Photographers who shoot time-lapse and video need to turn a camera evenly through a shot, often alone, at night and far from mains power. They need a battery-powered motion controller: a unit that sits between tripod and camera head, pans the camera and fires its shutter between moves. It is set up on the unit itself, without a phone.

We are a small maker of camera supports and sell through photo dealers, who also take in repairs, so it must open and close again with ordinary tools. The shutter cable stays plugged in however far the camera turns. Owners must take the unit off its pan base by hand, in the dark, and see whether it is secured. A second base, for travel along a rope, will follow and must fit the same unit. Expect dew and grit; a rain cover is used in the wet.

We mill, turn and assemble in our own shop. Regular suppliers do sheet metal, forgings, mouldings, gears, castings, extrusions, rubber, springs, circuit boards and finishing.

| Item | Target or limit |
|---|---|
| Volume | 3,000 a year |
| Payload | 20 kg, level and centred |
| Pan | endless both ways, up to 72°/s |
| Smallest step | 0.05° |
| Running time | 7 h of time-lapse at 4 W mean draw |
| Recharge | 4 h, from a 15 V, 1.5 A adapter with 5.5 × 2.1 mm plug |
| Plan | 115 × 115 mm at most |
| Tripod plate to camera seat | 140 mm at most |
| Mass with pan base | 1.6 kg at most |
| Tripod and camera | 3/8"-16 UNC, female below, male above |
| Sockets | USB type A for a memory stick, 2.5 mm shutter jack, 3.5 mm trigger jack |
| Works cost | €220 at most, for a shop price near €750 |

**Design reasoning**

## What 20 kg asks of a small box

The payload is 196 N. The brief says centred, but a long lens on a ball head seldom is, so I size the joint for a centre 100 mm off the axis: 19.6 N m of tipping. I also check the unit carried on its side, with the camera's centre 100 mm beyond the seat.

For turning I allow a tripod 3° out of level: 196 × 0.1 × sin 3° = 1.0 N m. Reaching 72°/s in half a second, with the mass spread at a radius of 150 mm, adds 20 × 0.15² × 2.5 = 1.1 N m. The battery must give 7 × 4 = 28 Wh.

## What turns, and where things go

| Choice | Taken | Alternative | Why it loses |
|---|---|---|---|
| Turning part | whole body, on a fixed base | fixed body, turning top | the shutter cable winds round the body |
| Gearing | bought planetary gearmotor on the axis | worm and 60 mm wheel of 120 teeth | 4,500 rpm / 120 is 37.5 rpm, three times too fast; it needs another stage, and a wheel and bearings of our own |
| Cells | three 18650 of 3.4 Ah, 150 g | twelve AA NiMH at 2.4 Wh and 27 g | 324 g, which uses nearly all the slack in mass |
| Place of the cells | upright behind the motor | flat above it | the seat rises from 124 to over 142 mm |
| Release | ring that slides under four pin heads | sideways dovetail | the drive on the axis has to engage from above |

No wire crosses the pan joint, so it turns endlessly.

## A shaft that stands still

The gearmotor stands shaft down, and the base holds its shaft, so the body turns round it. The 3.6 W motor gives 0.0076 N m at 4,500 rpm; through 265:1 at 65% that is 1.3 N m at 17 rpm, or 102°/s, on 12 V. The spare speed is for a low pack: 369:1 would give 1.8 N m, but at most 68°/s on the pack's 11.1 V. The 1.65 A current limit allows 3.0 N m; the supplier has to confirm that the gearbox stands this peak.

Three springs press a felt washer on the turning ring with 27 N. At 26.5 mm and a friction of 0.35 that is 0.25 N m of drag, which keeps the gears on one flank while a level load pans steadily one way. Steady need is then 1.3 N m, and 2.4 N m while starting.

The body must seat at any angle, so the base has four sprung pins, tapered 1 in 10 a side, under a notched coupling. They give way, then spring in within a quarter turn of the shaft. Two notches lie ahead of their pins and two behind, so no play is left. At 3.0 N m, two pins at 9 mm take 167 N each. The taper pushes each back with 17 N; friction of 0.1 at both notch and bore resists with 33 N.

## Bearings 14 mm apart

Two 6806 bearings carry the turning ring. Off-centre load puts 19.6 / 0.014 = 1.4 kN on each; on its side the upper one sees 196 × 215.5 / 14 = 3.0 kN, against a static rating of 3.6 kN. That leaves a factor of 1.2, so a bump on the way can dent the races: stronger bearings, or carrying without the camera, must be settled before release. A ground shim between the inner rings sets the preload. The camera's weight passes through these bearings, not through the gearbox.

## A lock that takes up wear

Four pins on a 66 mm circle rise from the base through the chassis. A 2 mm steel ring on the chassis turns 8.4°, which is 7 mm at the button, and its 1 in 8 ramps wedge under the pin heads. A further 2° of travel gives 0.14 mm of lift for tolerance and wear, and a sprung ball drives the ring on. The height limits of chassis, pan ring, pin and latch ring add up to 0.18 mm, so the worst set keeps 0.04 mm of play and has nothing left for wear; the limits must be tightened or the travel lengthened. On its side, 40 N m tips the flange about its edge and pulls the furthest pin with about 360 N, or 51 MPa in its 3 mm neck.

A red piece shows beside the button when the lock is open.

## Pillars for load, walls for cover

Four hexagon pillars join top plate and chassis, and also carry the boards. Upright, with the load off toward a corner, the worst takes 196/4 + 19.6/4 × √(1/0.031² + 1/0.037²) = 255 N, or 15 MPa on the 17 mm² of its chamfered end. The walls then carry none of this load. A moulded wall with 1° of draft would lean 1.8 mm over its 102 mm; an extrusion stays upright, and its screw ports come with the section. I split off the lock face, because the motor's plugs are reached through that side.

## Pieces and processes

The cost aim decides for bought gears and bearings, and for cast frames machined only at seats and holes: at 3,000 a year, milling them from solid would cost machine time on every one.

| Pieces | Material | Process and what it asks |
|---|---|---|
| Main wall, lock panel | aluminium 6063-T6 | extruded, sawn, milled, anodised; constant section |
| Chassis, top plate | aluminium A380 | die-cast, milled; draft, root radii |
| Pillars | aluminium 6061-T6 | hexagon bar, turned and drilled |
| Pan ring, pan foot | aluminium 6061-T6 | turned, milled, anodised; both bearing seats in one chucking |
| Pan hub, camera stud | stainless 303 | turned, milled |
| Lock pins, drive pins | stainless 420 | turned, hardened, ground |
| Coupling | steel C45 | turned, milled, broached, nickel-plated; through bore |
| Bar for the hand wheel, not in the model | steel C45 | sawn, chamfered, nickel-plated |
| Latch ring, drag plate | stainless 304 | laser-cut; the ring also bent and milled |
| Bearing shim; springs | stainless 304 | turned and ground; coiled |
| Lock indicator, slider, display bracket, port panel | ABS | injection moulded |
| Lock button, bottom cover | PC-ABS | injection moulded |
| Battery cradle | PC-ABS V0 | injection moulded |
| Window, light ring | PC | injection moulded |
| Top pad; key mat | EPDM; silicone | pressed in moulds |
| Foot pad, drag washer, battery foam | EPDM, felt, foam | die-cut |
| Two boards | FR4 | etched, drilled, soldered |

Bought: gearmotor with encoder, bearings, battery pack, display, sockets, plugs, detent ball and screws.

## Power and leads

The adapter feeds only the charger, which gives the pack at most 12.6 V × 1.2 A = 15 W; the adapter's 22.5 W leaves room for its losses. The motor runs from the pack, which also takes back what the motor returns. The main board stands behind the ports, the key board behind the controls. Four plugged leads join them to motor, battery, charging socket and each other.

## Building and opening it

1. Press pins and bearings into the pan ring, with the shim between the bearings, and slide in the hub.
2. Screw the gearmotor to the chassis, set it on the base, then fit the latch.
3. Fit the main wall, both boards on their pillars, leads, cradle and battery.
4. Close the lock panel, then fit top plate and pad.
5. From below, fit the detent and bottom cover, then drive pins, drag and foot.

For repair the pad peels off to reach the top screws. Hex keys, a cross-head driver and a 13 mm spanner for the charging socket do the rest.

## Check against the brief

| Target | Verdict |
|---|---|
| 3,000 a year | not shown: the processes suit it, but our hours for milling, turning and assembly must be worked out |
| 20 kg, level and centred | met for strength: 49 N on each pillar and 196 N on bearings rated at 3.6 kN, which also take the 1.4 kN of a load 100 mm off centre |
| Endless pan, shutter cable in | met; an adapter lead would wind up |
| 72°/s | to be tested on a low pack, for speed and torque. At rated torque 265:1 gives at most 4,500 × (11.1 / 12) / 265 = 15.7 rpm, or 94°/s, on the pack's 11.1 V, and at most 4,500 × (9 / 12) / 265 = 12.7 rpm, or 76°/s, from near-empty cells at 3 V each. A level load needs far less torque. Off centre and out of level, the steady need equals the rated 1.3 N m even without bearing friction, so the supplier must say how long the motor stands more. The peak is 3.0 N m, and 265:1 holds position less firmly than 369:1 would |
| 0.05° step | 19 encoder counts at the motor; to be tested at the camera |
| Even pan | to be tested with a level load; one off centre and out of level can overcome the 0.25 N m of drag and cross the backlash, whose size the supplier must give |
| 7 h at 4 W | met with a new pack: 3.4 × 11.1 / 4 = 9.4 h, so a quarter may be lost to cold or age; how much is lost is to be tested. Cells of 2.6 Ah would give 7.2 h when new, only 3% in hand. Steady panning at 0.72 A gives under 5 h |
| 4 h recharge | 3.4 Ah / 1.2 A = 2.8 h plus the tapering end; to be tested |
| 115 × 115 mm | met, 102 × 102 mm |
| 140 mm to seat | met, 124 mm |
| 1.6 kg | met, about 1.4 kg |
| Threads, sockets | met: 3/8"-16 UNC below and above; USB type A, 2.5 mm and 3.5 mm jacks. Firing the shutter is to be tested |
| Set up on the unit | met: display and seven keys |
| Change of base by hand, lock visible | change by hand not shown until the push that frees the wedged ring is worked out and tested; indication missed in part: red shows only where the lock stands, so it is also hidden when the lock is slid shut with no base in it, and it needs light. A sprung plunger in the chassis must hold the latch ring open until a seated base pushes it in, and a switch on the ring must show its state on the lit display. Still to be worked out are the plunger's place and spring, its catch in the ring, and the switch's seat and lead |
| Second base | same pins and coupling; to be tested when it exists |
| Dew and grit | to be tested; bearings are sealed, sockets are open and need rubber plugs, which are still to be drawn |
| Repair | met with ordinary tools; the pad must be bonded again |
| €220 | not costed: quotes and shop hours must be added up; served by the bought gearmotor, castings and extrusions |

Other trade-offs: the gearbox's backlash must be run out before a shot after each reversal. There is no brake; shorted motor leads only slow a slip. Of the 1.0 N m from an off-centre load on a tripod out of level, drag holds 0.25 N m and gear friction must hold the rest, which is to be tested; if it slips, the motor must hold under current or get a brake. Any key stops the motor, but there is no separate stop button. At peak torque one direction tends to unscrew the base from the tripod: resisting 3.0 N m takes about 38 N at each side of the 80 mm hand wheel when tightening. The instructions ask for 8 N m, 2.7 times the peak, which by hand would take 100 N at each side. The wheel's rim therefore has three holes for a 6 mm bar, with which it takes 53 N at 150 mm from the axis; the bar, of C45 steel and 130 mm long, comes in the box. Whether the rubber foot pad then holds the peak is to be tested; a base tightened lightly can still unscrew, and a set screw or catch against this has to be added.

The model that follows does not yet have the plunger, the ring's switch, the set screw or catch against unscrewing, or the rubber plugs, and all four must be made before release; without the plunger and a firmly tightened base, 20 kg can fall.

design.py (build123d, millimetres) builds the pieces and their assembly, and ends with product, the parts list, where each made piece names the folder of its shop programs. Its other words: bodies: what moves as one, the first standing still; joins: how the copies of a body hold; joints: a tree, each at 0 in the pose drawn; holds_by: the pair that keeps a setting, or hand, or load; stops: copies that meet at the end of a range; couples: gears, screws, belts and cables; followers: pushed along until they touch; springs: their two ends; cables: drawn only; order: each copy with the way it comes from, and how far; show: about six seconds of the product at work; carries: the load of its use; yearly: how many are made in a year; spec: the ratings, loads, sizes and flows of such a product; turn: leaves its place by turning; drives: what moves each axis; tools: tool points with their payload; unit: two parts of one bought reducer or screw; tolerances: datums, sizes and fits that matter, by piece. Part 1 of 2:

FILE: design.py
"""A motion controller for time-lapse and video, on its pan base.

Heights are measured from the bottom edge of the wall. The lock faces -y, the controls +x, the charging socket +y, the ports -x.
"""

import functools
import math

from build123d import *


# Wall
WIDTH, HEIGHT, WALL = 102, 102, 2
SIDE_R, CORNER_R = 170, 12
SEAM_Y, SEAM_GAP = -34, 0.2
TONGUE_LAP, TONGUE_ROOT, TONGUE_T, TONGUE_PLAY = 3, 4, 1.35, 0.15
PORT_X, PORT_INSET, PORT_D, PORT_NECK, PORT_SLIT = 28, 6.5, 6, 2.8, 1.4  # extruded screw ports
INNER_PLAY = 0.25  # between the wall and what lies in it
FRONT, RIGHT, BACK, LEFT = 0, 90, 180, 270
LIFT = 18  # the pan base raises the body

# Top pad and camera stud, with the 3/8"-16 UNC thread of ISO 1222
SEAT_D, SEAT_Z, PAD_HOLE = 75, 106, 12
BEVEL_W, BEVEL_H = 1.3, 1.5
UNC_D, UNC_PITCH, UNC_DRILL = 9.525, 25.4 / 16, 8
STUD_PROUD, STUD_CHAMFER, THREAD_DEPTH, THREAD_ROOT = 9, 1, 0.94, 0.3
STUD_SEAT_D, STUD_PLAY, STUD_RELIEF_D, STUD_RELIEF = 10, 0.04, 7.5, 2.5
FLANGE_D, FLANGE_T, FLANGE_Z, STUD_SCREW_R = 27, 3, 99, 10

# Top plate
PLATE_Z, PLATE_T, CROWN_RISE, CROWN_R, CROWN_FOOT_R = 97.5, 3, 3, 33, 43
STUD_BOSS_D, RIB_T, PEG_D, PEG_H = 31, 2.5, 2.3, 3.2
PACK_RIB_PITCH = 5.5
CAST_DRAFT, CAST_STOCK, ROOT_R = 3, 0.5, 0.8

# Pillars
PILLAR_X, PILLAR_Y, PILLAR_AF, PILLAR_Z, PILLAR_L, PILLAR_BOSS_D = 37, 31, 8, 8, 88, 11
PILLAR_THREAD, PILLAR_CROSS = 9, 17
PILLAR_SEAT_D, PILLAR_SEAT_H, PILLAR_PLAY, PILLAR_END_L = 7.6, 1.5, 0.1, 2

# Chassis
FLOOR_Z, FLOOR_TOP, BASE_SEAT_Z = 2.5, 6, 3
TOWER_D, SOCKET_D, SOCKET_TOP, MOTOR_FLOOR_Z, MOTOR_Z = 52, 47, 9, 11, 14
PIN_BOSS_D, POST_D, POST_PLAY, SMALL_BOSS_D, COVER_BOSS_TOP = 10, 6, 0.15, 7, 9
COVER_SCREW_R, POST_THREAD, PORT_THREAD = 43.5, 6.5, 8

# Lock
SLOT_L, SLOT_W, LOCK_Z = 27, 20, 23.2
BUTTON_D, BUTTON_R, DISH_DEPTH, DOME_D, DOME_H = 19.4, 48.5, 2.9, 10.4, 0.9
SHUTTER_R, SHUTTER_T, SHUTTER_W, SHUTTER_H = 46.4, 1.6, 40, 25
SLIDER_T, SLIDER_FROM = 1.3, -4
LOCK_TURN = 8.4
LATCH_Z, LATCH_T, LATCH_OD, LATCH_ID, LATCH_FLAT = 11, 2, 78, 53.4, 34
LOBE_R, LOBE_ANGLE, TAKE_UP = 46.5, 70, 2  # the ring may turn TAKE_UP degrees past shut
ARM_R, ARM_W, ARM_H, ARM_BEND_R, ARM_PEG_X, ARM_PEG_D = 39, 20, 18.5, 2, 6, 2.4
PIN_R, PIN_D, PIN_PRESS, PIN_PLAY, PIN_LAND, PIN_FREE_HOLE_D = 33, 6, 0.03, 0.1, 3, 6.2
PIN_HEAD_D, PIN_HEAD_H, PIN_CHAMFER, PIN_NECK_D, PIN_COLLAR_D, PIN_COLLAR_T, PIN_SINK_D = 5.8, 2.2, 0.3, 3, 7.6, 1, 8
KEYHOLE_D, KEYHOLE_W, KEYHOLE_OVERRUN, THROAT_R = 6.4, 3.6, 2, 1.5
RAMP_W, RAMP_DEPTH, RAMP_SLOPE, RAMP_END = 7.2, 0.8, 1 / 8, 6.2
GUIDE_R, GUIDE_W = 32, 6.4
PIN_ANGLES, WASHER_ANGLES, CRADLE_ANGLES, DETENT_ANGLE = (45, 135, 225, 315), (200, 340), (70, 110), 108
BALL_D, DETENT_BORE, DETENT_BOSS_D, DETENT_R = 5, 5.1, 9, 42
DIMPLE_D, DIMPLE_ANGLE, DIMPLE_HOLE_D = 5.7, 120, 2
SPRING_D, SPRING_WIRE, SPRING_COILS, SPRING_FREE = 4.8, 0.6, 3, 6.7  # 10 N at the shut lock
SLIDER_PEG_X, SLIDER_PEG_Y, SLIDER_PEG_D = 15, 8, 2

# Gearmotor: 36 mm planetary, 22 mm pilot, four M3 on a 28 mm circle; the shaft is ordered short
GEARBOX_D, GEARBOX_L, CAN_D, CAN_L, PILOT_D, PILOT_H, PILOT_FLATS = 36, 45.3, 33.1, 29.1, 22, 2, 20
MOTOR_PCD, SHAFT_D, SHAFT_L, SHAFT_FLAT, SHAFT_FLAT_L = 28, 8, 12, 3, 9
RATIO, MOTOR_RPM, MOTOR_WATTS, EFFICIENCY, RATED_AMPS, LIMIT_AMPS = 265, 4500, 3.6, 0.65, 0.72, 1.65
ENCODER_GAP, ENCODER_T, ENCODER_PLUG_Y, MAGNET_D, MAGNET_T, MAGNET_GAP = 2.2, 1.2, -21, 14, 1.5, 0.5

# Coupling and the base's four drive pins, tapered 1 in 10 a side
COUPLING_D, COUPLING_T, COUPLING_L, COUPLING_BOSS_D, COUPLING_PILOT_D, SET_SCREW_L = 21.6, 2.8, 8.8, 13, 5.8, 4
NOSE_D, NOSE_TAPER, NOSE_DEPTH, NOTCH_SHIFT, NOTCH_OVERRUN = 3.3, 0.1, 2.2, 0.1, 0.3
DRIVE_PIN_R, DRIVE_PIN_D, DRIVE_PIN_PLAY, DRIVE_PIN_L, DRIVE_PIN_RISE = 9, 4, 0.03, 10.2, 0.7
DRIVE_COLLAR_D, DRIVE_COLLAR_T, DRIVE_BORE, DRIVE_ANGLES = 4.8, 0.8, 5, (0, 90, 180, 270)
DRIVE_SPRING_D, DRIVE_SPRING_WIRE, DRIVE_SPRING_COILS, DRIVE_SPRING_FREE = 4.6, 0.4, 7, 10  # 1.3 N each, 2.3 N pushed flush

# Pan base on two 6806 bearings
BASE_D, BASE_FLANGE_T, BASE_GAP = 76, 5.5, 0.5
FOOT_D, FOOT_T, FOOT_RIM, FLUTES, FLUTE_D, FLUTE_DEPTH = 80, 3.5, 8, 20, 8, 1.5
BAR_HOLE_D, BAR_STOP_R, BAR_Z, BAR_ANGLES = 6.6, 31, 9, (90, 198, 342)  # for a 6 mm bar; each hole lies in a flute, clear of the drag springs
SOLE_OD, SOLE_ID, SOLE_T = 66, 31, 1
BEARING_ID, BEARING_OD, BEARING_W, BEARING_SPAN, SHOULDER_D, RING_SHOULDER_D = 30, 42, 7, 14, 33, 39.5
BEARING_PRESS, BEARING_TAKE_UP, SPIGOT_PLAY = 0.01, 0.1, 0.06
HUB_PILOT_D, HUB_FLANGE_T, HUB_SCREW_R, HUB_THREAD, HUB_END_GAP = 12.5, 2.2, 11.3, 6.5, 0.4
HUB_RECESS_D, HUB_RECESS_Z, TRIPOD_THREAD = 23, 1.5, 12

# Drag: 27 N on felt at 26.5 mm make about 0.25 N m of the drive's 1.3
FELT_OD, FELT_ID, FELT_T, DRAG_PLATE_T, DRAG_RECESS_D, DRAG_RECESS = 57, 49, 2, 1, 59, 3.5
TAB_R, TAB_W, TAB_PLAY, TAB_ANGLES, DRAG_BORE = 31.5, 6, 0.2, (30, 150, 270), 5
DRAG_SPRING_D, DRAG_SPRING_WIRE, DRAG_SPRING_COILS, DRAG_SPRING_FREE = 4.8, 0.6, 6, 11.5  # 9 N each

# Battery: three 18650 cells
CELL_D, CELL_L, CELL_PITCH, PACK_CAP, PACK_Y = 18.4, 65, 18.5, 3, 30
CRADLE_Z, CRADLE_FLOOR, CRADLE_WALL, CRADLE_H, CRADLE_PLAY, LEG_D, FOAM_T = 25, 1.6, 1.5, 25, 0.3, 10, 4

# Charging socket: 5.5 x 2.1 barrel
JACK_Z, JACK_FLANGE_D, JACK_MOUTH_D, JACK_SINK = 19, 12, 7, 1
JACK_THREAD, JACK_PITCH, JACK_L, JACK_NUT_AF, JACK_NUT_T = 10, 0.75, 15, 13, 2

# Boards
BOARD_W, BOARD_BOTTOM, BOARD_TOP, BOARD_T, BOARD_R, BOARD_HOLE_D = 69, 20, 93, 1.6, 2, 2.7
PH_PITCH, PH_W, PH_H, PH_MATED, PLUG_GRIP = 2, 4.5, 6, 8, 0.05
GH_PITCH, GH_W, GH_H, GH_MATED, RIBBON_WAYS = 1.25, 4.25, 4.05, 7.3, 15
MOTOR_PLUG, BATTERY_PLUG, CHARGE_PLUG, RIBBON_PLUG = (-21, 69), (12, 74), (12, 30), (-22, 45)  # y, z

# Control face
DISPLAY_Z, DISPLAY_W, DISPLAY_H, DISPLAY_T = 74, 42, 30, 2.9
WINDOW_W, WINDOW_H, WINDOW_R, WINDOW_LAP, WINDOW_FLANGE = 38, 22, 3, 2, 1.1
BRACKET_SIDE, BRACKET_END, BRACKET_LIP, BOARD_PEG_D = 2.2, 1.5, 1, 1.8
KEYS_Z, DPAD_D, OK_D, SIDE_KEY_X, SIDE_KEY_D, KEY_PLAY, KEY_GAP = 39, 26, 9, 19.5, 7.6, 0.3, 1.4
MAT_W, MAT_H, MAT_RIM, MAT_WEB, SWITCH_H, SWITCH_GAP, SWITCH_R = 52, 31, 1.75, 1, 1.5, 0.4, 10
MAT_LIP_W, MAT_LIP_H, MAT_SQUEEZE = 0.7, 1.2, 0.3
LIGHT_OD, LIGHT_ID, LIGHT_LEG_D, LIGHT_PEG_D = 13.4, 9.8, 1.8, 1.4

# Port face: USB type A, 2.5 mm shutter jack, 3.5 mm trigger jack
PORTS_Z, PORTS_L, PORTS_W, PORTS_LAP, PORTS_DEPTH, PORTS_LIP = 56, 52, 16, 2.5, 4.4, 1.2
USB_Z, SHUTTER_JACK_Z, TRIGGER_JACK_Z, SOCKET_H = 68, 52, 38, 15
USB_L, USB_W, JACK_NOSE_D = 13.1, 5.7, 6
USB_LEGS, LEG_SLOT, LEG_HOLE = ((1.8, 6.55, 0), (1.8, -6.55, 0), (-2.4, 0, 90)), 2.3, 1.3
JACK_BODY = {2.5: 7, 3.5: 9}
JACK_LEGS = {2.5: ((-2.5, -1.5), (2.5, -1.5), (0, 2.5)), 3.5: ((-3.5, -2), (3.5, -2), (0, 3.5))}  # tip, ring, sleeve

# ISO metric coarse threads: pitch, tap drill, clearance hole; ISO 10642 heads
PITCH = {2.5: 0.45, 3: 0.5, 4: 0.7}
TAP_DRILL = {2.5: 2.05, 3: 2.5, 4: 3.3}
CLEARANCE = {2.5: 2.9, 3: 3.4, 4: 4.5}
SUNK_HEAD = {2.5: 5.6, 3: 6.72, 4: 8.96}
HEX_KEY = {2.5: 1.5, 3: 2, 4: 2.5}

# Sizes that follow
HALF = WIDTH / 2
BOW_CENTRE = SIDE_R - HALF
PAD_Z = PLATE_Z + PLATE_T
CROWN_Z = PAD_Z + CROWN_RISE
PORT_TOP = PLATE_Z - 0.5
PORT_Y = math.sqrt((SIDE_R - PORT_INSET) ** 2 - PORT_X**2) - BOW_CENTRE
PILLAR_TOP = PILLAR_Z + PILLAR_L
BOARD_Z = PILLAR_Z + PILLAR_L / 2
BOARD_SCREW_RISE = PILLAR_L / 2 - PILLAR_CROSS
MAIN_BOARD_R = PILLAR_X - PILLAR_AF / 2 - BOARD_T
KEY_BOARD_R = PILLAR_X + PILLAR_AF / 2
KEY_FACE_R = KEY_BOARD_R + BOARD_T
WEB_Z = SWITCH_H + SWITCH_GAP
POST_TOP = LATCH_Z + LATCH_T + POST_PLAY
TOWER_TOP = MOTOR_Z + CAST_STOCK
FOOT_Z = SOLE_T - LIFT
RING_Z = FOOT_Z + FOOT_T + BASE_GAP
RING_H = BEARING_SPAN + BEARING_W
RING_UNDER_Z = BASE_SEAT_Z - BASE_FLANGE_T
FOOT_H = RING_UNDER_Z - BASE_GAP - FOOT_Z
STEP_Z = RING_Z + BEARING_TAKE_UP / 2
SHIM_T = BEARING_SPAN - BEARING_W - BEARING_TAKE_UP
HUB_END_Z = RING_Z + HUB_END_GAP
HUB_H = STEP_Z + 2 * BEARING_W + SHIM_T + HUB_FLANGE_T - FOOT_Z
DRAG_PLATE_Z = RING_UNDER_Z - FELT_T - DRAG_PLATE_T
DRAG_SPRING_L = DRAG_PLATE_Z - FOOT_Z - FOOT_T
CAN_Z = MOTOR_Z + GEARBOX_L
ENCODER_Z = CAN_Z + CAN_L + ENCODER_GAP
COUPLING_Z = MOTOR_Z - SHAFT_L
SET_SCREW_H = (COUPLING_T + COUPLING_L) / 2
NOTCH_W = NOSE_D + 2 * (NOSE_DEPTH * NOSE_TAPER + NOTCH_SHIFT)
DRIVE_PIN_Z = COUPLING_Z + NOSE_DEPTH - DRIVE_PIN_L
DRIVE_STOP_Z = DRIVE_PIN_Z + DRIVE_COLLAR_T + DRIVE_PIN_RISE
DRIVE_SPRING_L = DRIVE_PIN_Z - STEP_Z
PACK_Z = CRADLE_Z + CRADLE_FLOOR
PACK_L = 2 * CELL_PITCH + CELL_D
DIMPLE_FLANK = math.radians(90 - DIMPLE_ANGLE / 2)
DIMPLE_DEPTH = DIMPLE_D / 2 * math.tan(DIMPLE_FLANK)
BALL_Z = LATCH_Z + DIMPLE_DEPTH - DETENT_R * math.radians(TAKE_UP) * math.tan(DIMPLE_FLANK) - BALL_D / 2 / math.cos(DIMPLE_FLANK)
SPRING_L = BALL_Z - math.sqrt((BALL_D / 2) ** 2 - (SPRING_D / 2 - SPRING_WIRE) ** 2) - FLOOR_Z
KEYHOLE_R = PIN_R * math.cos(math.radians(LOCK_TURN / 2))
KEYHOLE_RUN = PIN_R * math.sin(math.radians(LOCK_TURN / 2))
RAMP_START = RAMP_END - RAMP_DEPTH / RAMP_SLOPE
RAMP_CONTACT = KEYHOLE_RUN + math.sqrt((PIN_HEAD_D / 2 - PIN_CHAMFER) ** 2 - (KEYHOLE_W / 2) ** 2)
PIN_HEAD_Z = LATCH_Z + LATCH_T - (RAMP_END - RAMP_CONTACT) * RAMP_SLOPE
STUD_SHANK = CROWN_Z - FLANGE_Z
STUD_L = SEAT_Z + STUD_PROUD - FLANGE_Z
THREAD_END = STUD_SHANK + STUD_RELIEF / 2 - 0.5
THREAD_TURNS = math.ceil((STUD_L + 1 - THREAD_END) / UNC_PITCH)
UP = (Align.CENTER, Align.CENTER, Align.MIN)
DOWN = (Align.CENTER, Align.CENTER, Align.MAX)


def polar(radius, angle):
    return radius * math.cos(math.radians(angle)), radius * math.sin(math.radians(angle))


def corners(x, y):
    return [(x, y), (-x, y), (-x, -y), (x, -y)]


PILLARS = corners(PILLAR_X, PILLAR_Y)
PORTS = corners(PORT_X, PORT_Y)
PINS = [polar(PIN_R, a) for a in PIN_ANGLES]
POSTS = [polar(GUIDE_R, a) for a in WASHER_ANGLES + CRADLE_ANGLES]
DETENT = polar(DETENT_R, DETENT_ANGLE)
DIMPLES = [polar(DETENT_R, DETENT_ANGLE + turn) for turn in (LOCK_TURN / 2 + TAKE_UP, -LOCK_TURN / 2 - TAKE_UP / 3)]
DRIVE_PINS = [polar(DRIVE_PIN_R, a) for a in DRIVE_ANGLES]
TABS = [polar(TAB_R, a) for a in TAB_ANGLES]
STUD_SCREWS = [polar(STUD_SCREW_R, a) for a in range(90, 360, 120)]
COVER_SCREWS = [polar(COVER_SCREW_R, a) for a in range(0, 360, 90)]
MOTOR_SCREWS = [polar(MOTOR_PCD / 2, a) for a in range(45, 360, 90)]
HUB_SCREWS = [polar(HUB_SCREW_R, a) for a in range(45, 360, 90)]
BOARD_SCREWS = corners(PILLAR_Y, BOARD_SCREW_RISE)
LEGS = [(x, y - PACK_Y) for x, y in POSTS[2:]]
LIGHT_PEGS = [polar((LIGHT_OD + LIGHT_ID) / 4, a) for a in (135, 315)]
LAMPS = [polar((LIGHT_OD + LIGHT_ID) / 4, a) for a in (45, 225)]
BRACKET_PEGS = [(side * (DISPLAY_W + 0.3 + BRACKET_SIDE) / 2, 0) for side in (1, -1)]


def plan_points(inset):
    """Of the bowed square: the middle of a side, where the side meets the corner, and the middle of the corner."""
    side, corner = SIDE_R - inset, CORNER_R - inset
    centre = (math.sqrt(2 * (side - corner) ** 2 - BOW_CENTRE**2) - BOW_CENTRE) / 2
    x, y = polar(side, math.degrees(math.atan2(centre, centre + BOW_CENTRE)))
    return HALF - inset, (x - BOW_CENTRE, y), centre + corner / math.sqrt(2)


def eight_arcs(half, meet, diagonal, z):
    x, y = meet
    with BuildSketch(Plane.XY.offset(z)) as outline:
        with BuildLine():
            for angle in range(0, 360, 90):
                for arc in (((x, -y), (half, 0), (x, y)), ((x, y), (diagonal, diagonal), (y, x))):
                    ThreePointArc(*(Vector(p).rotate(Axis.Z, angle) for p in arc))
        make_face()
    return outline.sketch


def plan(inset=0, z=0):
    """The body's outline, drawn in by inset."""
    return eight_arcs(*plan_points(inset), z)


def seat_circle(z):
    x, y = plan_points(WALL + INNER_PLAY + BEVEL_W)[1]
    return eight_arcs(SEAT_D / 2, polar(SEAT_D / 2, math.degrees(math.atan2(y, x))), SEAT_D / 2 / math.sqrt(2), z)


def profile(*points):
    """A half section (radius, height) to revolve about z."""
    with BuildSketch(Plane.XZ) as section:
        Polygon(*points, align=None)
    return section.sketch


def face_plane(angle, z, radius):
    """On one of the four faces: x to the right, y up, z outward."""
    out = Vector(0, -1, 0).rotate(Axis.Z, angle)
    return Plane(origin=out * radius + Vector(0, 0, z), x_dir=Vector(1, 0, 0).rotate(Axis.Z, angle), z_dir=out)


def drum(radius, centre_z):
    """A long cylinder along y, which gives a panel its curve."""
    with BuildPart() as solid:
        with Locations((0, 0, centre_z)):
            Cylinder(radius, 200, rotation=(90, 0, 0))
    return solid.part


def boss(d, low, high, draft=CAST_DRAFT / 2):
    """A round boss with draft, d across at its free end, which is at high."""
    root = d / 2 + abs(high - low) * math.tan(math.radians(draft))
    with BuildPart() as solid:
        revolve(profile((0, low), (root, low), (d / 2, high), (0, high)), Axis.Z)
    return solid.part


def cast_boss(d, high, floor=FLOOR_TOP):
    """A boss on a casting's floor, with draft and a radius at its root."""
    root = d / 2 + (high - floor - ROOT_R) * math.tan(math.radians(CAST_DRAFT / 2))
    with BuildPart() as solid:
        with BuildSketch(Plane.XZ):
            with BuildLine():
                Polyline((root + ROOT_R, floor), (0, floor), (0, high), (d / 2, high), (root, floor + ROOT_R))
                SagittaArc((root + ROOT_R, floor), (root, floor + ROOT_R), ROOT_R / 4)
            make_face()
        revolve(axis=Axis.Z)
    return solid.part


def drilled_depth(d, thread):
    return thread + 2 * PITCH[d]


def tapped_hole(d, thread):
    """A blind tapped hole that goes down from z = 0."""
    core, deep = TAP_DRILL[d] / 2, drilled_depth(d, thread)
    with BuildPart() as hole:
        revolve(profile((0, 0), (d / 2, 0), (d / 2, -thread), (core, -thread), (core, -deep), (0, -deep - core * math.tan(math.radians(20)))), Axis.Z)
    return hole.part


def sunk_hole(d, depth):
    """A clearance hole for a countersunk screw that goes down from z = 0."""
    head, bore = SUNK_HEAD[d] / 2, CLEARANCE[d] / 2
    with BuildPart() as hole:
        revolve(profile((0, 0), (head, 0), (bore, bore - head), (bore, -depth), (0, -depth)), Axis.Z)
    return hole.part


# Walls


@functools.cache
def wall_section(panel):
    """The extruded section of the lock panel, or of the main wall with its two tongues."""
    way = -1 if panel else 1
    with BuildSketch() as section:
        add(plan())
        add(plan(WALL), mode=Mode.SUBTRACT)
        with Locations((0, SEAM_Y + way * (SEAM_GAP + WIDTH) / 2)):
            Rectangle(2 * WIDTH, WIDTH, mode=Mode.INTERSECT)
        if not panel:
            for inset, start in ((WALL - 0.5, SEAM_Y + SEAM_GAP / 2), (WALL + TONGUE_PLAY, SEAM_Y - TONGUE_LAP)):
                with BuildSketch():
                    add(plan(inset))
                    add(plan(WALL + TONGUE_PLAY + TONGUE_T), mode=Mode.SUBTRACT)
                    with Locations((0, start)):
                        Rectangle(2 * WIDTH, SEAM_Y + TONGUE_ROOT - start, align=(Align.CENTER, Align.MIN), mode=Mode.INTERSECT)
        for x in (PORT_X, -PORT_X):
            outward = way * math.degrees(math.atan2(PORT_Y + BOW_CENTRE, x))
            with Locations(Location((x, way * PORT_Y), outward)):
                Circle(PORT_D / 2)
                Rectangle(PORT_INSET - WALL / 2, PORT_NECK, align=(Align.MIN, Align.CENTER))
                Circle(TAP_DRILL[3] / 2, mode=Mode.SUBTRACT)
                Rectangle(PORT_D, PORT_SLIT, align=(Align.MAX, Align.CENTER), mode=Mode.SUBTRACT)
    return section.sketch


def wall_blank(panel):
    """A length of the section; its ports are cut back for chassis and top plate, and tapped from below."""
    with BuildPart() as wall:
        extrude(wall_section(panel), HEIGHT, dir=(0, 0, 1))
        extrude(plan(WALL), FLOOR_TOP, mode=Mode.SUBTRACT)
        extrude(plan(WALL, PORT_TOP), HEIGHT - PORT_TOP, mode=Mode.SUBTRACT)
        with Locations([(x, y, FLOOR_TOP) for x, y in PORTS if (y < 0) == panel]):
            Cylinder(1.5, PORT_THREAD, align=UP, mode=Mode.SUBTRACT)
    return wall.part


def make_lock_panel():
    with BuildPart() as panel:
        add(wall_blank(True))
        with BuildSketch(face_plane(FRONT, LOCK_Z, HALF)):
            SlotOverall(SLOT_L, SLOT_W)
        extrude(amount=-2 * WALL, mode=Mode.SUBTRACT)
    return panel.part


def make_main_wall():
    with BuildPart() as wall:
        add(wall_blank(False))
        with BuildSketch(face_plane(BACK, JACK_Z, HALF)):
            Circle(JACK_FLANGE_D / 2 + 0.1)
        extrude(amount=-JACK_SINK, mode=Mode.SUBTRACT)
        with BuildSketch(face_plane(BACK, JACK_Z, HALF)):
            Circle(JACK_THREAD / 2 + 0.1)
        extrude(amount=-2 * WALL, mode=Mode.SUBTRACT)
        with BuildSketch(face_plane(RIGHT, 0, HALF)):  # window and key holes
            with Locations((0, DISPLAY_Z)):
                RectangleRounded(WINDOW_W, WINDOW_H, WINDOW_R)
            with Locations((0, KEYS_Z)):
                Circle(DPAD_D / 2)
            with Locations((SIDE_KEY_X, KEYS_Z), (-SIDE_KEY_X, KEYS_Z)):
                Circle(SIDE_KEY_D / 2)
        extrude(amount=-2 * WALL, mode=Mode.SUBTRACT)
        with BuildSketch(face_plane(LEFT, PORTS_Z, HALF)):  # opening for the ports
            SlotOverall(PORTS_L, PORTS_W, rotation=90)
        extrude(amount=-2 * WALL, mode=Mode.SUBTRACT)
    return wall.part


# Top


def make_top_pad():
    edge = WALL + INNER_PLAY
    with BuildPart() as pad:
        loft([plan(edge, PAD_Z), plan(edge, HEIGHT), plan(edge + BEVEL_W, HEIGHT + BEVEL_H), seat_circle(SEAT_Z)], ruled=True)
        revolve(profile((0, PAD_Z), (CROWN_FOOT_R, PAD_Z), (CROWN_R, CROWN_Z), (0, CROWN_Z)), Axis.Z, mode=Mode.SUBTRACT)
        with Locations((0, 0, SEAT_Z)):
            Hole(PAD_HOLE / 2)
    return pad.part


def plate_rib(start, length):
    """A rib along x under the top plate, with draft and a radius at its root."""
    root = RIB_T / 2 + (PLATE_T - ROOT_R) * math.tan(math.radians(CAST_DRAFT))
    with BuildPart() as rib:
        with BuildSketch(Plane.YZ.offset(start)):
            with BuildLine():
                Polyline((0, PLATE_Z), (RIB_T / 2, PLATE_Z), (root, PAD_Z - ROOT_R))
                SagittaArc((root, PAD_Z - ROOT_R), (root + ROOT_R, PAD_Z), ROOT_R / 4)
                Line((root + ROOT_R, PAD_Z), (0, PAD_Z))
                mirror(about=Plane.YZ)
            make_face()
        extrude(amount=length, dir=(1, 0, 0))
    return rib.part


@functools.cache
def top_plate_casting():
    """A crowned plate with the stud's boss, the pillars' seats, pegs for the wall's ports, and ribs; two cross ribs press on the battery's foam."""
    edge, hub = WALL + INNER_PLAY, STUD_BOSS_D / 2
    spoke = plate_rib(hub - 0.6, CROWN_FOOT_R - hub)
    with BuildPart() as plate:
        loft([plan(edge, PLATE_Z), plan(edge + 0.15, PAD_Z)], ruled=True)
        revolve(profile((0, PAD_Z), (CROWN_FOOT_R, PAD_Z), (CROWN_R, CROWN_Z), (0, CROWN_Z)), Axis.Z)
        revolve(profile((0, PLATE_Z), (CROWN_FOOT_R - 1, PLATE_Z), (CROWN_R - 1, PAD_Z), (hub + 1, PAD_Z), (hub + 0.2, PAD_Z - 0.8), (hub, FLANGE_Z), (0, FLANGE_Z)), Axis.Z, mode=Mode.SUBTRACT)
        for angle in range(0, 360, 45):
            add(spoke.rotate(Axis.Z, angle + 22.5))
        for y in (PACK_Y - PACK_RIB_PITCH, PACK_Y):
            reach = y * math.tan(math.radians(22.5))
            with Locations((0, y), (0, -y)):
                add(plate_rib(-reach, 2 * reach))
        with Locations([Pos(x, y, PLATE_Z) * Rot(180, 0, 0) for x, y in PILLARS]):
            add(cast_boss(PILLAR_BOSS_D - 0.5, PLATE_Z - PILLAR_TOP + PILLAR_SEAT_H, 0))
        with Locations(PORTS):
            add(boss(PEG_D - 0.3, PLATE_Z, PLATE_Z - PEG_H, CAST_DRAFT))
        add(boss(STUD_SEAT_D - 1.4, FLANGE_Z, CROWN_Z, CAST_DRAFT), mode=Mode.SUBTRACT)
    return plate.part


def make_top_plate():
    with BuildPart() as plate:
        add(top_plate_casting())
        revolve(profile((0, FLANGE_Z), (STUD_SEAT_D / 2 + 0.4, FLANGE_Z), (STUD_SEAT_D / 2, FLANGE_Z + 0.4), (STUD_SEAT_D / 2, CROWN_Z), (0, CROWN_Z)), Axis.Z, mode=Mode.SUBTRACT)
        with Locations([(x, y, PAD_Z) for x, y in PILLARS]):
            add(sunk_hole(4, PAD_Z - PILLAR_TOP), mode=Mode.SUBTRACT)
        with Locations([(x, y, PILLAR_TOP - PILLAR_SEAT_H) for x, y in PILLARS]):
            Cylinder(PILLAR_SEAT_D / 2, PILLAR_SEAT_H, align=UP, mode=Mode.SUBTRACT)
            Cone(PILLAR_SEAT_D / 2 + 0.5, PILLAR_SEAT_D / 2, 0.5, align=UP, mode=Mode.SUBTRACT)
        with Locations([(x, y, CROWN_Z) for x, y in STUD_SCREWS]):
            add(sunk_hole(3, STUD_SHANK), mode=Mode.SUBTRACT)
    return plate.part


def stud_outline():
    """Radius and height from the tip to the flange's rim; z = 0 is the flange's bearing face."""
    crest, root, seat = UNC_D / 2, STUD_RELIEF_D / 2, (STUD_SEAT_D - STUD_PLAY) / 2
    return [(crest - STUD_CHAMFER, STUD_L), (crest, STUD_L - STUD_CHAMFER), (crest, STUD_SHANK + STUD_RELIEF - 0.5), (root, STUD_SHANK + STUD_RELIEF - 0.5),
            (root, STUD_SHANK - 0.5), (seat - 0.3, STUD_SHANK - 0.5), (seat, STUD_SHANK - 1), (seat, 0), (FLANGE_D / 2, 0), (FLANGE_D / 2, -FLANGE_T)]


@functools.cache
def thread_turn():
    """One turn of the 60 degree groove of a 3/8"-16 thread."""
    root, over = UNC_D / 2 - THREAD_DEPTH, UNC_D / 2 + 0.1
    mouth = THREAD_ROOT / 2 + (over - root) * math.tan(math.radians(30))
    with BuildPart() as turn:
        sweep(profile((root, -THREAD_ROOT / 2), (over, -mouth), (over, mouth), (root, THREAD_ROOT / 2)), Helix(UNC_PITCH, UNC_PITCH, root), is_frenet=True)
    return turn.part


def make_camera_stud():
    """The flange under the top plate takes the head's pull; three M3 screws in it take a blow from above and the torque."""
    with BuildPart() as stud:
        revolve(profile((0, STUD_L), *stud_outline(), (0, -FLANGE_T)), Axis.Z)
        for k in range(THREAD_TURNS):
            add(Pos(0, 0, THREAD_END + k * UNC_PITCH) * thread_turn(), mode=Mode.SUBTRACT)
        with Locations(STUD_SCREWS):
            Cylinder(3 / 2, FLANGE_T, align=DOWN, mode=Mode.SUBTRACT)
    return stud.part


def make_pillar():
    """Hexagon bar with a round pilot and an M4 thread at each end, and M2.5 across for a board."""
    pilot = (PILLAR_SEAT_D - PILLAR_PLAY) / 2
    with BuildPart() as end:
        revolve(profile((pilot - 0.4, 0), (pilot, -0.4), (pilot, -PILLAR_END_L), (PILLAR_AF, -PILLAR_END_L), (PILLAR_AF, 0)), Axis.Z)
        revolve(profile((0, 0), (2.4, 0), (0, -2.4)), Axis.Z)
        add(tapped_hole(4, PILLAR_THREAD))
    with BuildPart() as pillar:
        with BuildSketch():
            RegularPolygon(PILLAR_AF / 2, 6, major_radius=False)
        extrude(amount=PILLAR_L)
        with Locations(Pos(0, 0, PILLAR_L), Rot(180, 0, 0)):
            add(end.part, mode=Mode.SUBTRACT)
        with Locations((0, 0, PILLAR_CROSS), (0, 0, PILLAR_L - PILLAR_CROSS)):
            Cylinder(2.5 / 2, 2 * PILLAR_AF, rotation=(90, 0, 0), mode=Mode.SUBTRACT)
    return pillar.part


# Chassis and lock


@functools.cache
def chassis_casting():
    """A floor with the motor's tower, which is the base's socket from below, and bosses for all that stands on it."""
    edge, socket, pilot = WALL + INNER_PLAY, SOCKET_D / 2 - 0.3, PILOT_D / 2 - 0.3
    with BuildPart() as chassis:
        loft([plan(edge, FLOOR_Z), plan(edge + 0.15, FLOOR_TOP)], ruled=True)
        add(cast_boss(TOWER_D, TOWER_TOP))
        with Locations(PINS):
            add(cast_boss(PIN_BOSS_D, LATCH_Z + CAST_STOCK))
        with Locations(POSTS):
            add(cast_boss(POST_D, POST_TOP + CAST_STOCK))
        with Locations(DETENT):
            add(cast_boss(DETENT_BOSS_D, LATCH_Z - 0.5))
        with Locations(COVER_SCREWS):
            add(cast_boss(SMALL_BOSS_D, COVER_BOSS_TOP))
        with Locations(PILLARS):
            add(cast_boss(PILLAR_BOSS_D, PILLAR_Z + PILLAR_SEAT_H))
        with BuildSketch(Plane.XY.offset(FLOOR_TOP)):
            with PolarLocations(TOWER_D / 2 - 1, 4, start_angle=PIN_ANGLES[0]):
                Rectangle(PIN_R - TOWER_D / 2 - 2, 2 * RIB_T, align=(Align.MIN, Align.CENTER))
        extrude(amount=LATCH_Z - 1 - FLOOR_TOP, taper=CAST_DRAFT)
        revolve(profile((0, FLOOR_Z), (socket, FLOOR_Z), (socket - 0.45, MOTOR_FLOOR_Z - 0.8), (socket - 1.25, MOTOR_FLOOR_Z), (pilot, MOTOR_FLOOR_Z), (pilot - 0.3, TOWER_TOP), (0, TOWER_TOP)), Axis.Z, mode=Mode.SUBTRACT)
        with Locations(PINS):
            add(boss(PIN_D - 1.5, LATCH_Z + CAST_STOCK, FLOOR_Z, CAST_DRAFT), mode=Mode.SUBTRACT)
        with Locations(PILLARS):
            add(boss(3.2, PILLAR_Z + PILLAR_SEAT_H, FLOOR_Z, CAST_DRAFT + 1), mode=Mode.SUBTRACT)
    return chassis.part


def make_chassis():
    """Two reamed holes clock the base by its pins, the other two are free. Each pillar slides outward into a fork, to its stop."""
    seat, socket, pilot = BASE_D / 2 + 0.5, SOCKET_D / 2, PILOT_D / 2
    with BuildPart() as chassis:
        add(chassis_casting())
        revolve(profile((0, FLOOR_Z), (seat, FLOOR_Z), (seat, BASE_SEAT_Z), (socket + 0.5, BASE_SEAT_Z), (socket, BASE_SEAT_Z + 0.5), (socket, SOCKET_TOP), (pilot, SOCKET_TOP),
                        (pilot, MOTOR_Z - 0.4), (pilot + 0.4, MOTOR_Z), (GEARBOX_D / 2 + 0.5, MOTOR_Z), (GEARBOX_D / 2 + 0.5, TOWER_TOP), (0, TOWER_TOP)), Axis.Z, mode=Mode.SUBTRACT)
        with Locations([(x, y, LATCH_Z) for x, y in PINS]):
            Cylinder(PIN_BOSS_D / 2 + 0.5, 1, align=UP, mode=Mode.SUBTRACT)
        for d, points in ((PIN_D, PINS[::2]), (PIN_FREE_HOLE_D, PINS[1::2])):
            with Locations([(x, y, BASE_SEAT_Z) for x, y in points]):
                Cylinder(d / 2, LATCH_Z, align=UP, mode=Mode.SUBTRACT)
                Cone(PIN_D / 2 + 0.5, PIN_D / 2 - 0.5, 1, align=UP, mode=Mode.SUBTRACT)
        with BuildSketch(Plane.XY.offset(PILLAR_Z)):
            with Locations(corners(PILLAR_X - PILLAR_BOSS_D / 4, PILLAR_Y)):
                SlotCenterToCenter(PILLAR_BOSS_D / 2, PILLAR_SEAT_D)
        extrude(amount=PILLAR_SEAT_H, mode=Mode.SUBTRACT)
        for d, points, z in ((4, PILLARS, FLOOR_Z), (3, PORTS, FLOOR_Z), (3, MOTOR_SCREWS, MOTOR_FLOOR_Z)):
            with Locations([Pos(x, y, z) * Rot(180, 0, 0) for x, y in points]):
                add(sunk_hole(d, 8), mode=Mode.SUBTRACT)
        with Locations([(x, y, COVER_BOSS_TOP) for x, y in COVER_SCREWS]):
            Hole(1.5)
        with Locations([(x, y, POST_TOP) for x, y in POSTS]):
            Cylinder(POST_D / 2 + 0.5, 1, align=UP, mode=Mode.SUBTRACT)
            add(tapped_hole(3, POST_THREAD), mode=Mode.SUBTRACT)
        with Locations((*DETENT, FLOOR_Z)):
            Cylinder(DETENT_BORE / 2, LATCH_Z, align=UP, mode=Mode.SUBTRACT)
    return chassis.part


def make_bottom_cover():
    """Runs round the base, hides the frame's screws and seats the detent spring."""
    with BuildPart() as cover:
        loft([plan(WALL + INNER_PLAY + 0.05), plan(WALL + INNER_PLAY, FLOOR_Z)], ruled=True)
        revolve(profile((0, 0), (BASE_D / 2 + 1.5, 0), (BASE_D / 2 + 0.6, 0.9), (BASE_D / 2 + 0.5, FLOOR_Z), (0, FLOOR_Z)), Axis.Z, mode=Mode.SUBTRACT)
        with Locations([Pos(x, y) * Rot(180, 0, 0) for x, y in COVER_SCREWS]):
            add(sunk_hole(3, FLOOR_Z), mode=Mode.SUBTRACT)
    return cover.part


@functools.cache
def latch_outline():
    """The flat part of the ring at mid travel: keyholes for the base's pins, curved slots on the guide posts, and a lobe that balances arm and button."""
    guide = (LOCK_TURN + TAKE_UP) / 2 - math.degrees((GUIDE_W - POST_D - 0.16) / 2 / GUIDE_R)
    with BuildSketch() as keyhole:
        with Locations((0, KEYHOLE_OVERRUN / 2)):
            SlotCenterToCenter(2 * KEYHOLE_RUN + KEYHOLE_OVERRUN, KEYHOLE_W, rotation=90)
        with Locations((0, -KEYHOLE_RUN)):
            Circle(KEYHOLE_D / 2)
        fillet(vertices().filter_by(lambda v: abs(v.Y) < KEYHOLE_RUN / 2), THROAT_R)
    with BuildSketch() as ring:
        Polygon((0, 0), polar(2 * LOBE_R, 90 - LOBE_ANGLE / 2), polar(2 * LOBE_R, 90 + LOBE_ANGLE / 2), align=None)
        Circle(LOBE_R, mode=Mode.INTERSECT)
        Circle(LATCH_OD / 2)
        fillet(vertices().filter_by(lambda v: v.Y > 1), 2)
        with Locations((0, -LATCH_FLAT)):
            Rectangle(2 * LOBE_R, 2 * LOBE_R, align=(Align.CENTER, Align.MIN), mode=Mode.INTERSECT)
        Circle(LATCH_ID / 2, mode=Mode.SUBTRACT)
        with PolarLocations(KEYHOLE_R, 4, start_angle=PIN_ANGLES[0]):
            add(keyhole.sketch, mode=Mode.SUBTRACT)
        for angle in (a + TAKE_UP / 2 for a in WASHER_ANGLES + CRADLE_ANGLES):
            with BuildLine(mode=Mode.PRIVATE):
                track = CenterArc((0, 0), GUIDE_R, angle - guide, 2 * guide)
            SlotArc(track, GUIDE_W, mode=Mode.SUBTRACT)
        with Locations(DIMPLES):
            Circle(DIMPLE_HOLE_D / 2, mode=Mode.SUBTRACT)
    return ring.sketch


def arm_outline():
    """The upright part of the ring's arm, from the end of its bend, with holes for the button's screw and two pegs."""
    start = LATCH_T + ARM_BEND_R
    with BuildSketch() as arm:
        Rectangle(ARM_W, ARM_H - start, align=(Align.CENTER, Align.MIN))
        fillet(arm.vertices().group_by(Axis.Y)[-1], 3)
        with Locations((0, LOCK_Z - LATCH_Z - start)):
            with GridLocations(ARM_PEG_X, 0, 3, 1):
                Circle(ARM_PEG_D / 2 + 0.1, mode=Mode.SUBTRACT)
    return arm.sketch


def make_latch_ring():
    """Its self-locking ramps wedge under the heads of the base's pins. The detent ball then still stands on its dimple's flank, and drives them on as they wear."""
    start = LATCH_T + ARM_BEND_R
    with BuildPart() as ramp:
        with BuildSketch(Plane.YZ):
            Polygon((-KEYHOLE_RUN - RAMP_W / 2, 1), (-KEYHOLE_RUN - RAMP_W / 2, -RAMP_DEPTH), (RAMP_START, -RAMP_DEPTH), (RAMP_END, 0), (RAMP_END, 1), align=None)
        extrude(amount=RAMP_W / 2, both=True)
        fillet(ramp.edges().filter_by(Axis.Z).group_by(Axis.Y)[0], 1.5)
    with BuildPart() as ring:
        extrude(latch_outline(), LATCH_T)
        with Locations((0, -LATCH_FLAT)):
            Box(ARM_W, ARM_R - start - LATCH_FLAT, LATCH_T, align=(Align.CENTER, Align.MAX, Align.MIN))
        with BuildSketch(Plane.YZ):
            with Locations((start - ARM_R, start)):
                Circle(start)
                Circle(ARM_BEND_R, mode=Mode.SUBTRACT)
                Rectangle(start, start, align=Align.MAX, mode=Mode.INTERSECT)
        extrude(amount=ARM_W / 2, both=True)
        extrude(face_plane(FRONT, start, ARM_R) * arm_outline(), -LATCH_T)
        with Locations((0, 0, LATCH_T)):
            with PolarLocations(KEYHOLE_R, 4, start_angle=PIN_ANGLES[0]):
                add(ramp.part, mode=Mode.SUBTRACT)
        with Locations(DIMPLES):
            Cone(DIMPLE_D / 2, 0, DIMPLE_DEPTH, align=UP, mode=Mode.SUBTRACT)
    return ring.part


def make_lock_indicator():
    """The red shutter that carries slider and button, and shows when the lock is open; z = 0 lies on the latch ring's arm."""
    with BuildPart() as shutter:
        with BuildSketch():
            RectangleRounded(SHUTTER_W, SHUTTER_H, 2)
        extrude(amount=SHUTTER_R - ARM_R + 1)
        add(drum(SHUTTER_R - SHUTTER_T, -ARM_R), mode=Mode.SUBTRACT)
        add(boss(BUTTON_D - 1, SHUTTER_R - ARM_R, 0))
        add(drum(SHUTTER_R, -ARM_R), mode=Mode.INTERSECT)
        add(boss(BUTTON_D - 4, SHUTTER_R - ARM_R + 1, 1.5), mode=Mode.SUBTRACT)
        Cylinder(2.9, 2, align=UP, mode=Mode.SUBTRACT)
        with GridLocations(2 * ARM_PEG_X, 0, 2, 1):
            add(boss(ARM_PEG_D - 0.1, 0, -LATCH_T + 0.2))
        with Locations((SLIDER_PEG_X, SLIDER_PEG_Y), (SLIDER_PEG_X, -SLIDER_PEG_Y)):
            Cylinder(SLIDER_PEG_D / 2 + 0.05, 10, align=UP, mode=Mode.SUBTRACT)
    return shutter.part


def make_lock_slider():
    """The matt plate that covers the shutter to the right of the button."""
    under = math.sqrt(SHUTTER_R**2 - SLIDER_PEG_X**2) - ARM_R
    with BuildPart() as slider:
        with BuildSketch():
            RectangleRounded(SHUTTER_W, SHUTTER_H, 2)
            with Locations((SLIDER_FROM, 0)):
                Rectangle(SHUTTER_W, 2 * SHUTTER_H, align=(Align.MAX, Align.CENTER), mode=Mode.SUBTRACT)
            Circle(BUTTON_D / 2 + 0.1, mode=Mode.SUBTRACT)
        extrude(amount=BUTTON_R - ARM_R)
        add(drum(SHUTTER_R + SLIDER_T, -ARM_R), mode=Mode.INTERSECT)
        add(drum(SHUTTER_R, -ARM_R), mode=Mode.SUBTRACT)
        with Locations((SLIDER_PEG_X, SLIDER_PEG_Y, under + 0.6), (SLIDER_PEG_X, -SLIDER_PEG_Y, under + 0.6)):
            Cylinder(SLIDER_PEG_D / 2, 1.9, align=DOWN)
    return slider.part


def make_lock_button():
    """A dish for the finger with a dome in its middle; a screw through the arm draws it onto the shutter. Its back is hollow round the screw's boss."""
    rim, dome, top, back = BUTTON_D / 2, DOME_D / 2, BUTTON_R - ARM_R, SHUTTER_R - ARM_R
    floor = top - DISH_DEPTH
    with BuildPart() as button:
        with BuildSketch(Plane.XZ):
            with BuildLine():
                Polyline((0, floor + DOME_H), (0, floor - 0.5), (0.85, floor - 0.5), (0.9, 0.2), (2.1, 0.2), (2.2, floor - 0.8), (dome + 0.4, floor - 1.3),
                         (rim - 2, back - 0.6), (rim - 1.9, back), (rim, back), (rim - 0.05, top), (rim - 0.6, top))
                SagittaArc((rim - 0.6, top), (dome, floor), 0.25)
                TangentArc((0, floor + DOME_H), (dome, floor), tangent=(1, 0))
            make_face()
        revolve(axis=Axis.Z)
    return button.part


def coil_spring(d, wire, length):
    with BuildPart() as spring:
        Cylinder(d / 2, length, align=UP)
        Cylinder(d / 2 - wire, length, align=UP, mode=Mode.SUBTRACT)
    return spring.part


def make_detent_spring():
    return coil_spring(SPRING_D, SPRING_WIRE, SPRING_L)


# Drive and pan base


def shaft_section():
    """The gearbox shaft with its flat."""
    with BuildSketch() as section:
        Circle(SHAFT_D / 2)
        with Locations((SHAFT_FLAT + 0.01, 0)):
            Rectangle(SHAFT_D, SHAFT_D, align=(Align.MIN, Align.CENTER), mode=Mode.SUBTRACT)
    return section.sketch


def make_drive_coupling():
    """A flange with four tapered notches for the base's drive pins. Two lie a little ahead of their pins and two behind, so that each pair wedges one way
    and no play is left. The D-shaped bore takes the torque, and an M4 set screw clamps it on the shaft's flat."""
    pilot, mouth, neck, rim = COUPLING_PILOT_D / 2, SHAFT_D / 2 + 0.4, COUPLING_BOSS_D / 2, COUPLING_D / 2
    with BuildPart() as coupling:
        revolve(profile((pilot, 0), (rim, 0), (rim, COUPLING_T), (neck, COUPLING_T), (neck, COUPLING_L), (mouth, COUPLING_L), (pilot, COUPLING_L - mouth + pilot)), Axis.Z)
        extrude(shaft_section(), COUPLING_L, mode=Mode.SUBTRACT)
        with BuildSketch():
            for k, angle in enumerate(DRIVE_ANGLES):
                with Locations(Rot(0, 0, angle) * Pos(DRIVE_PIN_R - NOTCH_OVERRUN + NOTCH_W / 2, (-1) ** k * NOTCH_SHIFT)):
                    SlotCenterToCenter(NOTCH_W, NOTCH_W)
        extrude(amount=COUPLING_T, taper=math.degrees(math.atan(NOSE_TAPER)), mode=Mode.SUBTRACT)
        with BuildSketch(Plane.YZ):
            with Locations((0, SET_SCREW_H)):
                Circle(4 / 2)
        extrude(amount=rim, mode=Mode.SUBTRACT)
    return coupling.part


def drive_pin_outline():
    """Radius and height from the tip to the collar's underside."""
    tip, shank, collar = NOSE_D / 2, (DRIVE_PIN_D - DRIVE_PIN_PLAY) / 2, DRIVE_COLLAR_D / 2
    return [(tip - 0.3, DRIVE_PIN_L), (tip + 0.3 * NOSE_TAPER, DRIVE_PIN_L - 0.3), (shank, DRIVE_PIN_L - (shank - tip) / NOSE_TAPER), (shank, DRIVE_COLLAR_T),
            (collar, DRIVE_COLLAR_T), (collar, 0)]


def make_drive_pin():
    """It gives way under the coupling, so that the body seats at any angle, and springs into the next notch as the motor starts."""
    with BuildPart() as pin:
        revolve(profile((0, DRIVE_PIN_L), *drive_pin_outline(), (0, 0)), Axis.Z)
    return pin.part


def make_drive_spring():
    return coil_spring(DRIVE_SPRING_D, DRIVE_SPRING_WIRE, DRIVE_SPRING_L)


def hub_outline():
    """Radius and height from the pilot's end to the flange's top; the journal is h5, so that the inner rings slide up to the shim."""
    pilot, journal, end = HUB_PILOT_D / 2 - 0.02, BEARING_ID / 2, HUB_END_Z - FOOT_Z
    return [(pilot - 0.3, 0), (pilot, 0.3), (pilot, end), (journal - 0.5, end), (journal, end + 0.5), (journal, HUB_H - HUB_FLANGE_T),
            (SHOULDER_D / 2, HUB_H - HUB_FLANGE_T), (SHOULDER_D / 2, HUB_H)]


def hub_recess():
    """Radius and height from the mouth of the coupling's recess to its floor."""
    recess, floor = HUB_RECESS_D / 2, HUB_RECESS_Z - FOOT_Z
    return [(recess + 0.6, HUB_H), (recess, HUB_H - 0.6), (recess, floor), (UNC_DRILL / 2, floor)]


def make_pan_hub():
    """The fixed spindle: the tripod's 3/8"-16 UNC thread (ISO 1222) below, the coupling's recess above, and the drive pins' stepped bores between."""
    with BuildPart() as hub:
        revolve(profile((UNC_D / 2, 0), *hub_outline(), *hub_recess(), (UNC_DRILL / 2, TRIPOD_THREAD), (UNC_D / 2, TRIPOD_THREAD)), Axis.Z)
        with Locations([(x, y, HUB_END_Z - FOOT_Z) for x, y in DRIVE_PINS]):
            Cylinder(DRIVE_BORE / 2, DRIVE_STOP_Z - HUB_END_Z, align=UP, mode=Mode.SUBTRACT)
            Cylinder(DRIVE_PIN_D / 2, HUB_RECESS_Z - HUB_END_Z, align=UP, mode=Mode.SUBTRACT)
        with Locations([Pos(x, y, HUB_END_Z - FOOT_Z) * Rot(180, 0, 0) for x, y in HUB_SCREWS]):
            add(tapped_hole(3, HUB_THREAD), mode=Mode.SUBTRACT)
    return hub.part


def tabs(width):
    """The drag plate's three tabs, or their notches."""
    with BuildSketch() as outline:
        with PolarLocations(TAB_R - TAB_W / 4, len(TAB_ANGLES), start_angle=TAB_ANGLES[0]):
            SlotCenterToCenter(TAB_W / 2, width)
    return outline.sketch

def make_pan_foot():
    """The fluted hand wheel by which the base is screwed onto the tripod. Its step clamps the bearings' inner rings and seats the drive springs;
    its notches key the drag plate, and a bar fits the holes in its rim."""
    rim, bore, step, cup, recess = FOOT_D / 2, HUB_PILOT_D / 2, SHOULDER_D / 2, SOCKET_D / 2 + BASE_GAP, DRAG_RECESS_D / 2
    bevel, top, ledge = FOOT_H - FOOT_RIM, STEP_Z - FOOT_Z, FOOT_H - DRAG_RECESS
    with BuildPart() as foot:
        revolve(profile((bore, 0), (rim - bevel, 0), (rim, bevel), (rim, FOOT_H - 0.5), (rim - 0.5, FOOT_H), (recess + 0.5, FOOT_H), (recess, FOOT_H - 0.5), (recess, ledge), (cup, ledge),
                        (cup, FOOT_T), (step, FOOT_T), (step, top), (bore + 0.3, top), (bore, top - 0.3)), Axis.Z)
        with PolarLocations(rim + FLUTE_D / 2 - FLUTE_DEPTH, FLUTES):
            Cylinder(FLUTE_D / 2, FOOT_H, align=UP, mode=Mode.SUBTRACT)
        with Locations([Rot(0, 0, a) * Pos(BAR_STOP_R, 0, BAR_Z) * Rot(0, 90, 0) for a in BAR_ANGLES]):
            Cylinder(BAR_HOLE_D / 2, rim, align=UP, mode=Mode.SUBTRACT)
        extrude(Plane.XY.offset(ledge) * tabs(TAB_W), DRAG_RECESS, mode=Mode.SUBTRACT)
        with Locations([(x, y, FOOT_T) for x, y in TABS]):
            Cylinder(DRAG_BORE / 2, FOOT_H, align=UP, mode=Mode.SUBTRACT)
        with Locations([Pos(x, y) * Rot(180, 0, 0) for x, y in HUB_SCREWS]):
            add(sunk_hole(3, top), mode=Mode.SUBTRACT)
    return foot.part


def make_pan_ring():
    """Turns with the body, which stands on its flange; the two bearings are pressed lightly up to its middle shoulder."""
    rim, spigot, seat, shoulder = BASE_D / 2, (SOCKET_D - SPIGOT_PLAY) / 2, (BEARING_OD - BEARING_PRESS) / 2, RING_SHOULDER_D / 2
    under, flange = RING_UNDER_Z - RING_Z, BASE_SEAT_Z - RING_Z
    with BuildPart() as ring:
        revolve(profile((spigot - 0.5, 0), (spigot, 0.5), (spigot, under), (rim - 0.5, under), (rim, under + 0.5), (rim, flange - 0.5), (rim - 0.5, flange), (spigot, flange),
                        (spigot, RING_H - 0.8), (spigot - 0.8, RING_H), (seat + 0.5, RING_H), (seat, RING_H - 0.5), (seat, BEARING_SPAN), (shoulder, BEARING_SPAN),
                        (shoulder, BEARING_W), (seat, BEARING_W), (seat, 0.5), (seat + 0.5, 0)), Axis.Z)
        with Locations([(x, y, under) for x, y in PINS]):
            Cylinder(PIN_D / 2, BASE_FLANGE_T, align=UP, mode=Mode.SUBTRACT)
            Cylinder(PIN_SINK_D / 2, PIN_COLLAR_T, align=UP, mode=Mode.SUBTRACT)
        with Locations([(x, y, under + PIN_COLLAR_T) for x, y in PINS]):
            Cone(PIN_D / 2 + 0.3, PIN_D / 2, 0.3, align=UP, mode=Mode.SUBTRACT)
    return ring.part


def pin_outline():
    """Radius and height from the head's top to the collar's underside: head, neck, shank, the land that clocks the base, press seat and collar."""
    head, neck, land, seat, collar = PIN_HEAD_D / 2, PIN_NECK_D / 2, (PIN_D - PIN_PLAY) / 2, (PIN_D + PIN_PRESS) / 2, PIN_COLLAR_D / 2
    under, root, face = PIN_HEAD_Z - RING_UNDER_Z, LATCH_Z - 0.5 - RING_UNDER_Z, BASE_FLANGE_T - 0.2
    return [(head - 0.7, under + PIN_HEAD_H), (head, under + PIN_HEAD_H - 0.7), (head, under + PIN_CHAMFER), (head - PIN_CHAMFER, under), (neck, under), (neck, root), (head, root),
            (head, face + PIN_LAND + 0.5), (land, face + PIN_LAND), (land, face), (seat, face), (seat, PIN_COLLAR_T), (collar, PIN_COLLAR_T), (collar, 0)]


def make_lock_pin():
    """Pressed into the pan ring from below, up to its collar, which sets the head's height and takes the latch's pull."""
    with BuildPart() as pin:
        revolve(profile((0, pin_outline()[0][1]), *pin_outline(), (0, 0)), Axis.Z)
    return pin.part


def flat_ring(outside, inside, thickness):
    with BuildPart() as ring:
        with BuildSketch():
            Circle(outside / 2)
            Circle(inside / 2, mode=Mode.SUBTRACT)
        extrude(amount=thickness)
    return ring.part


def make_bearing_shim():
    """Shorter than the ring's shoulder by the bearings' end play and preload; it is picked in steps of 0.01 for 100 to 200 N."""
    return flat_ring(SHOULDER_D, BEARING_ID + 0.2, SHIM_T)


def make_drag_plate():
    """Carries the felt; a spring stands under each tab."""
    with BuildPart() as plate:
        with BuildSketch():
            Circle(FELT_OD / 2 + 0.5)
            add(tabs(TAB_W - TAB_PLAY))
            Circle(FELT_ID / 2 - 0.25, mode=Mode.SUBTRACT)
        extrude(amount=DRAG_PLATE_T)
    return plate.part


def make_drag_spring():
    return coil_spring(DRAG_SPRING_D, DRAG_SPRING_WIRE, DRAG_SPRING_L)


def make_drag_washer():
    return flat_ring(FELT_OD, FELT_ID, FELT_T)


def make_foot_pad():
    return flat_ring(SOLE_OD, SOLE_ID, SOLE_T)


# Battery, boards and controls


def make_battery_cradle():
    """A cup on two hollow legs, whose feet also keep the latch ring down."""
    foot = POST_TOP - CRADLE_Z
    with BuildPart() as cradle:
        with BuildSketch():
            SlotOverall(PACK_L + 2 * (CRADLE_PLAY + CRADLE_WALL), CELL_D + 2 * (CRADLE_PLAY + CRADLE_WALL))
        extrude(amount=CRADLE_H, taper=0.6)
        with BuildSketch(Plane.XY.offset(CRADLE_FLOOR)):
            SlotOverall(PACK_L + 2 * CRADLE_PLAY, CELL_D + 2 * CRADLE_PLAY)
        extrude(amount=CRADLE_H, taper=-0.6, mode=Mode.SUBTRACT)
        fillet(cradle.edges().group_by(Axis.Z)[1], 0.45)
        with Locations(LEGS):
            add(boss(LEG_D - 0.5, 0, foot, 1))
        fillet(cradle.faces().filter_by(Plane.XY).sort_by(Axis.Z)[2].inner_wires().edges(), ROOT_R)
        with Locations(LEGS):
            add(boss(LEG_D - 3.6, CRADLE_FLOOR, foot + CRADLE_FLOOR, 1), mode=Mode.SUBTRACT)
            Hole(CLEARANCE[3] / 2)
    return cradle.part


def make_battery_foam():
    with BuildPart() as foam:
        with BuildSketch():
            SlotOverall(PACK_L - 4, CELL_D - 4)
        extrude(amount=FOAM_T)
    return foam.part


def bare_board(pegs=()):
    with BuildPart() as board:
        with BuildSketch():
            with Locations((0, (BOARD_TOP + BOARD_BOTTOM) / 2 - BOARD_Z)):
                RectangleRounded(BOARD_W, BOARD_TOP - BOARD_BOTTOM, BOARD_R)
            with Locations(BOARD_SCREWS):
                Circle(BOARD_HOLE_D / 2, mode=Mode.SUBTRACT)
            for x, y, d in pegs:
                with Locations((x, y)):
                    Circle(d / 2, mode=Mode.SUBTRACT)
        extrude(amount=BOARD_T)
    return board.part


KEY_BOARD_PEGS = [(x, y + KEYS_Z - BOARD_Z, LIGHT_PEG_D) for x, y in LIGHT_PEGS] + [(x, y + DISPLAY_Z - BOARD_Z, BOARD_PEG_D) for x, y in BRACKET_PEGS]


def make_main_board():
    """With slots and holes for the sockets' legs."""
    with BuildPart() as board:
        add(bare_board())
        with BuildSketch():
            with Locations([Location((x, y + USB_Z - BOARD_Z), turn) for x, y, turn in USB_LEGS]):
                SlotOverall(LEG_SLOT, LEG_HOLE)
            with Locations([(x, y + z - BOARD_Z) for plug, z in ((2.5, SHUTTER_JACK_Z), (3.5, TRIGGER_JACK_Z)) for x, y in JACK_LEGS[plug]]):
                Circle(LEG_HOLE / 2)
        extrude(amount=BOARD_T, mode=Mode.SUBTRACT)
    return board.part


def make_key_board():
    return bare_board(KEY_BOARD_PEGS)
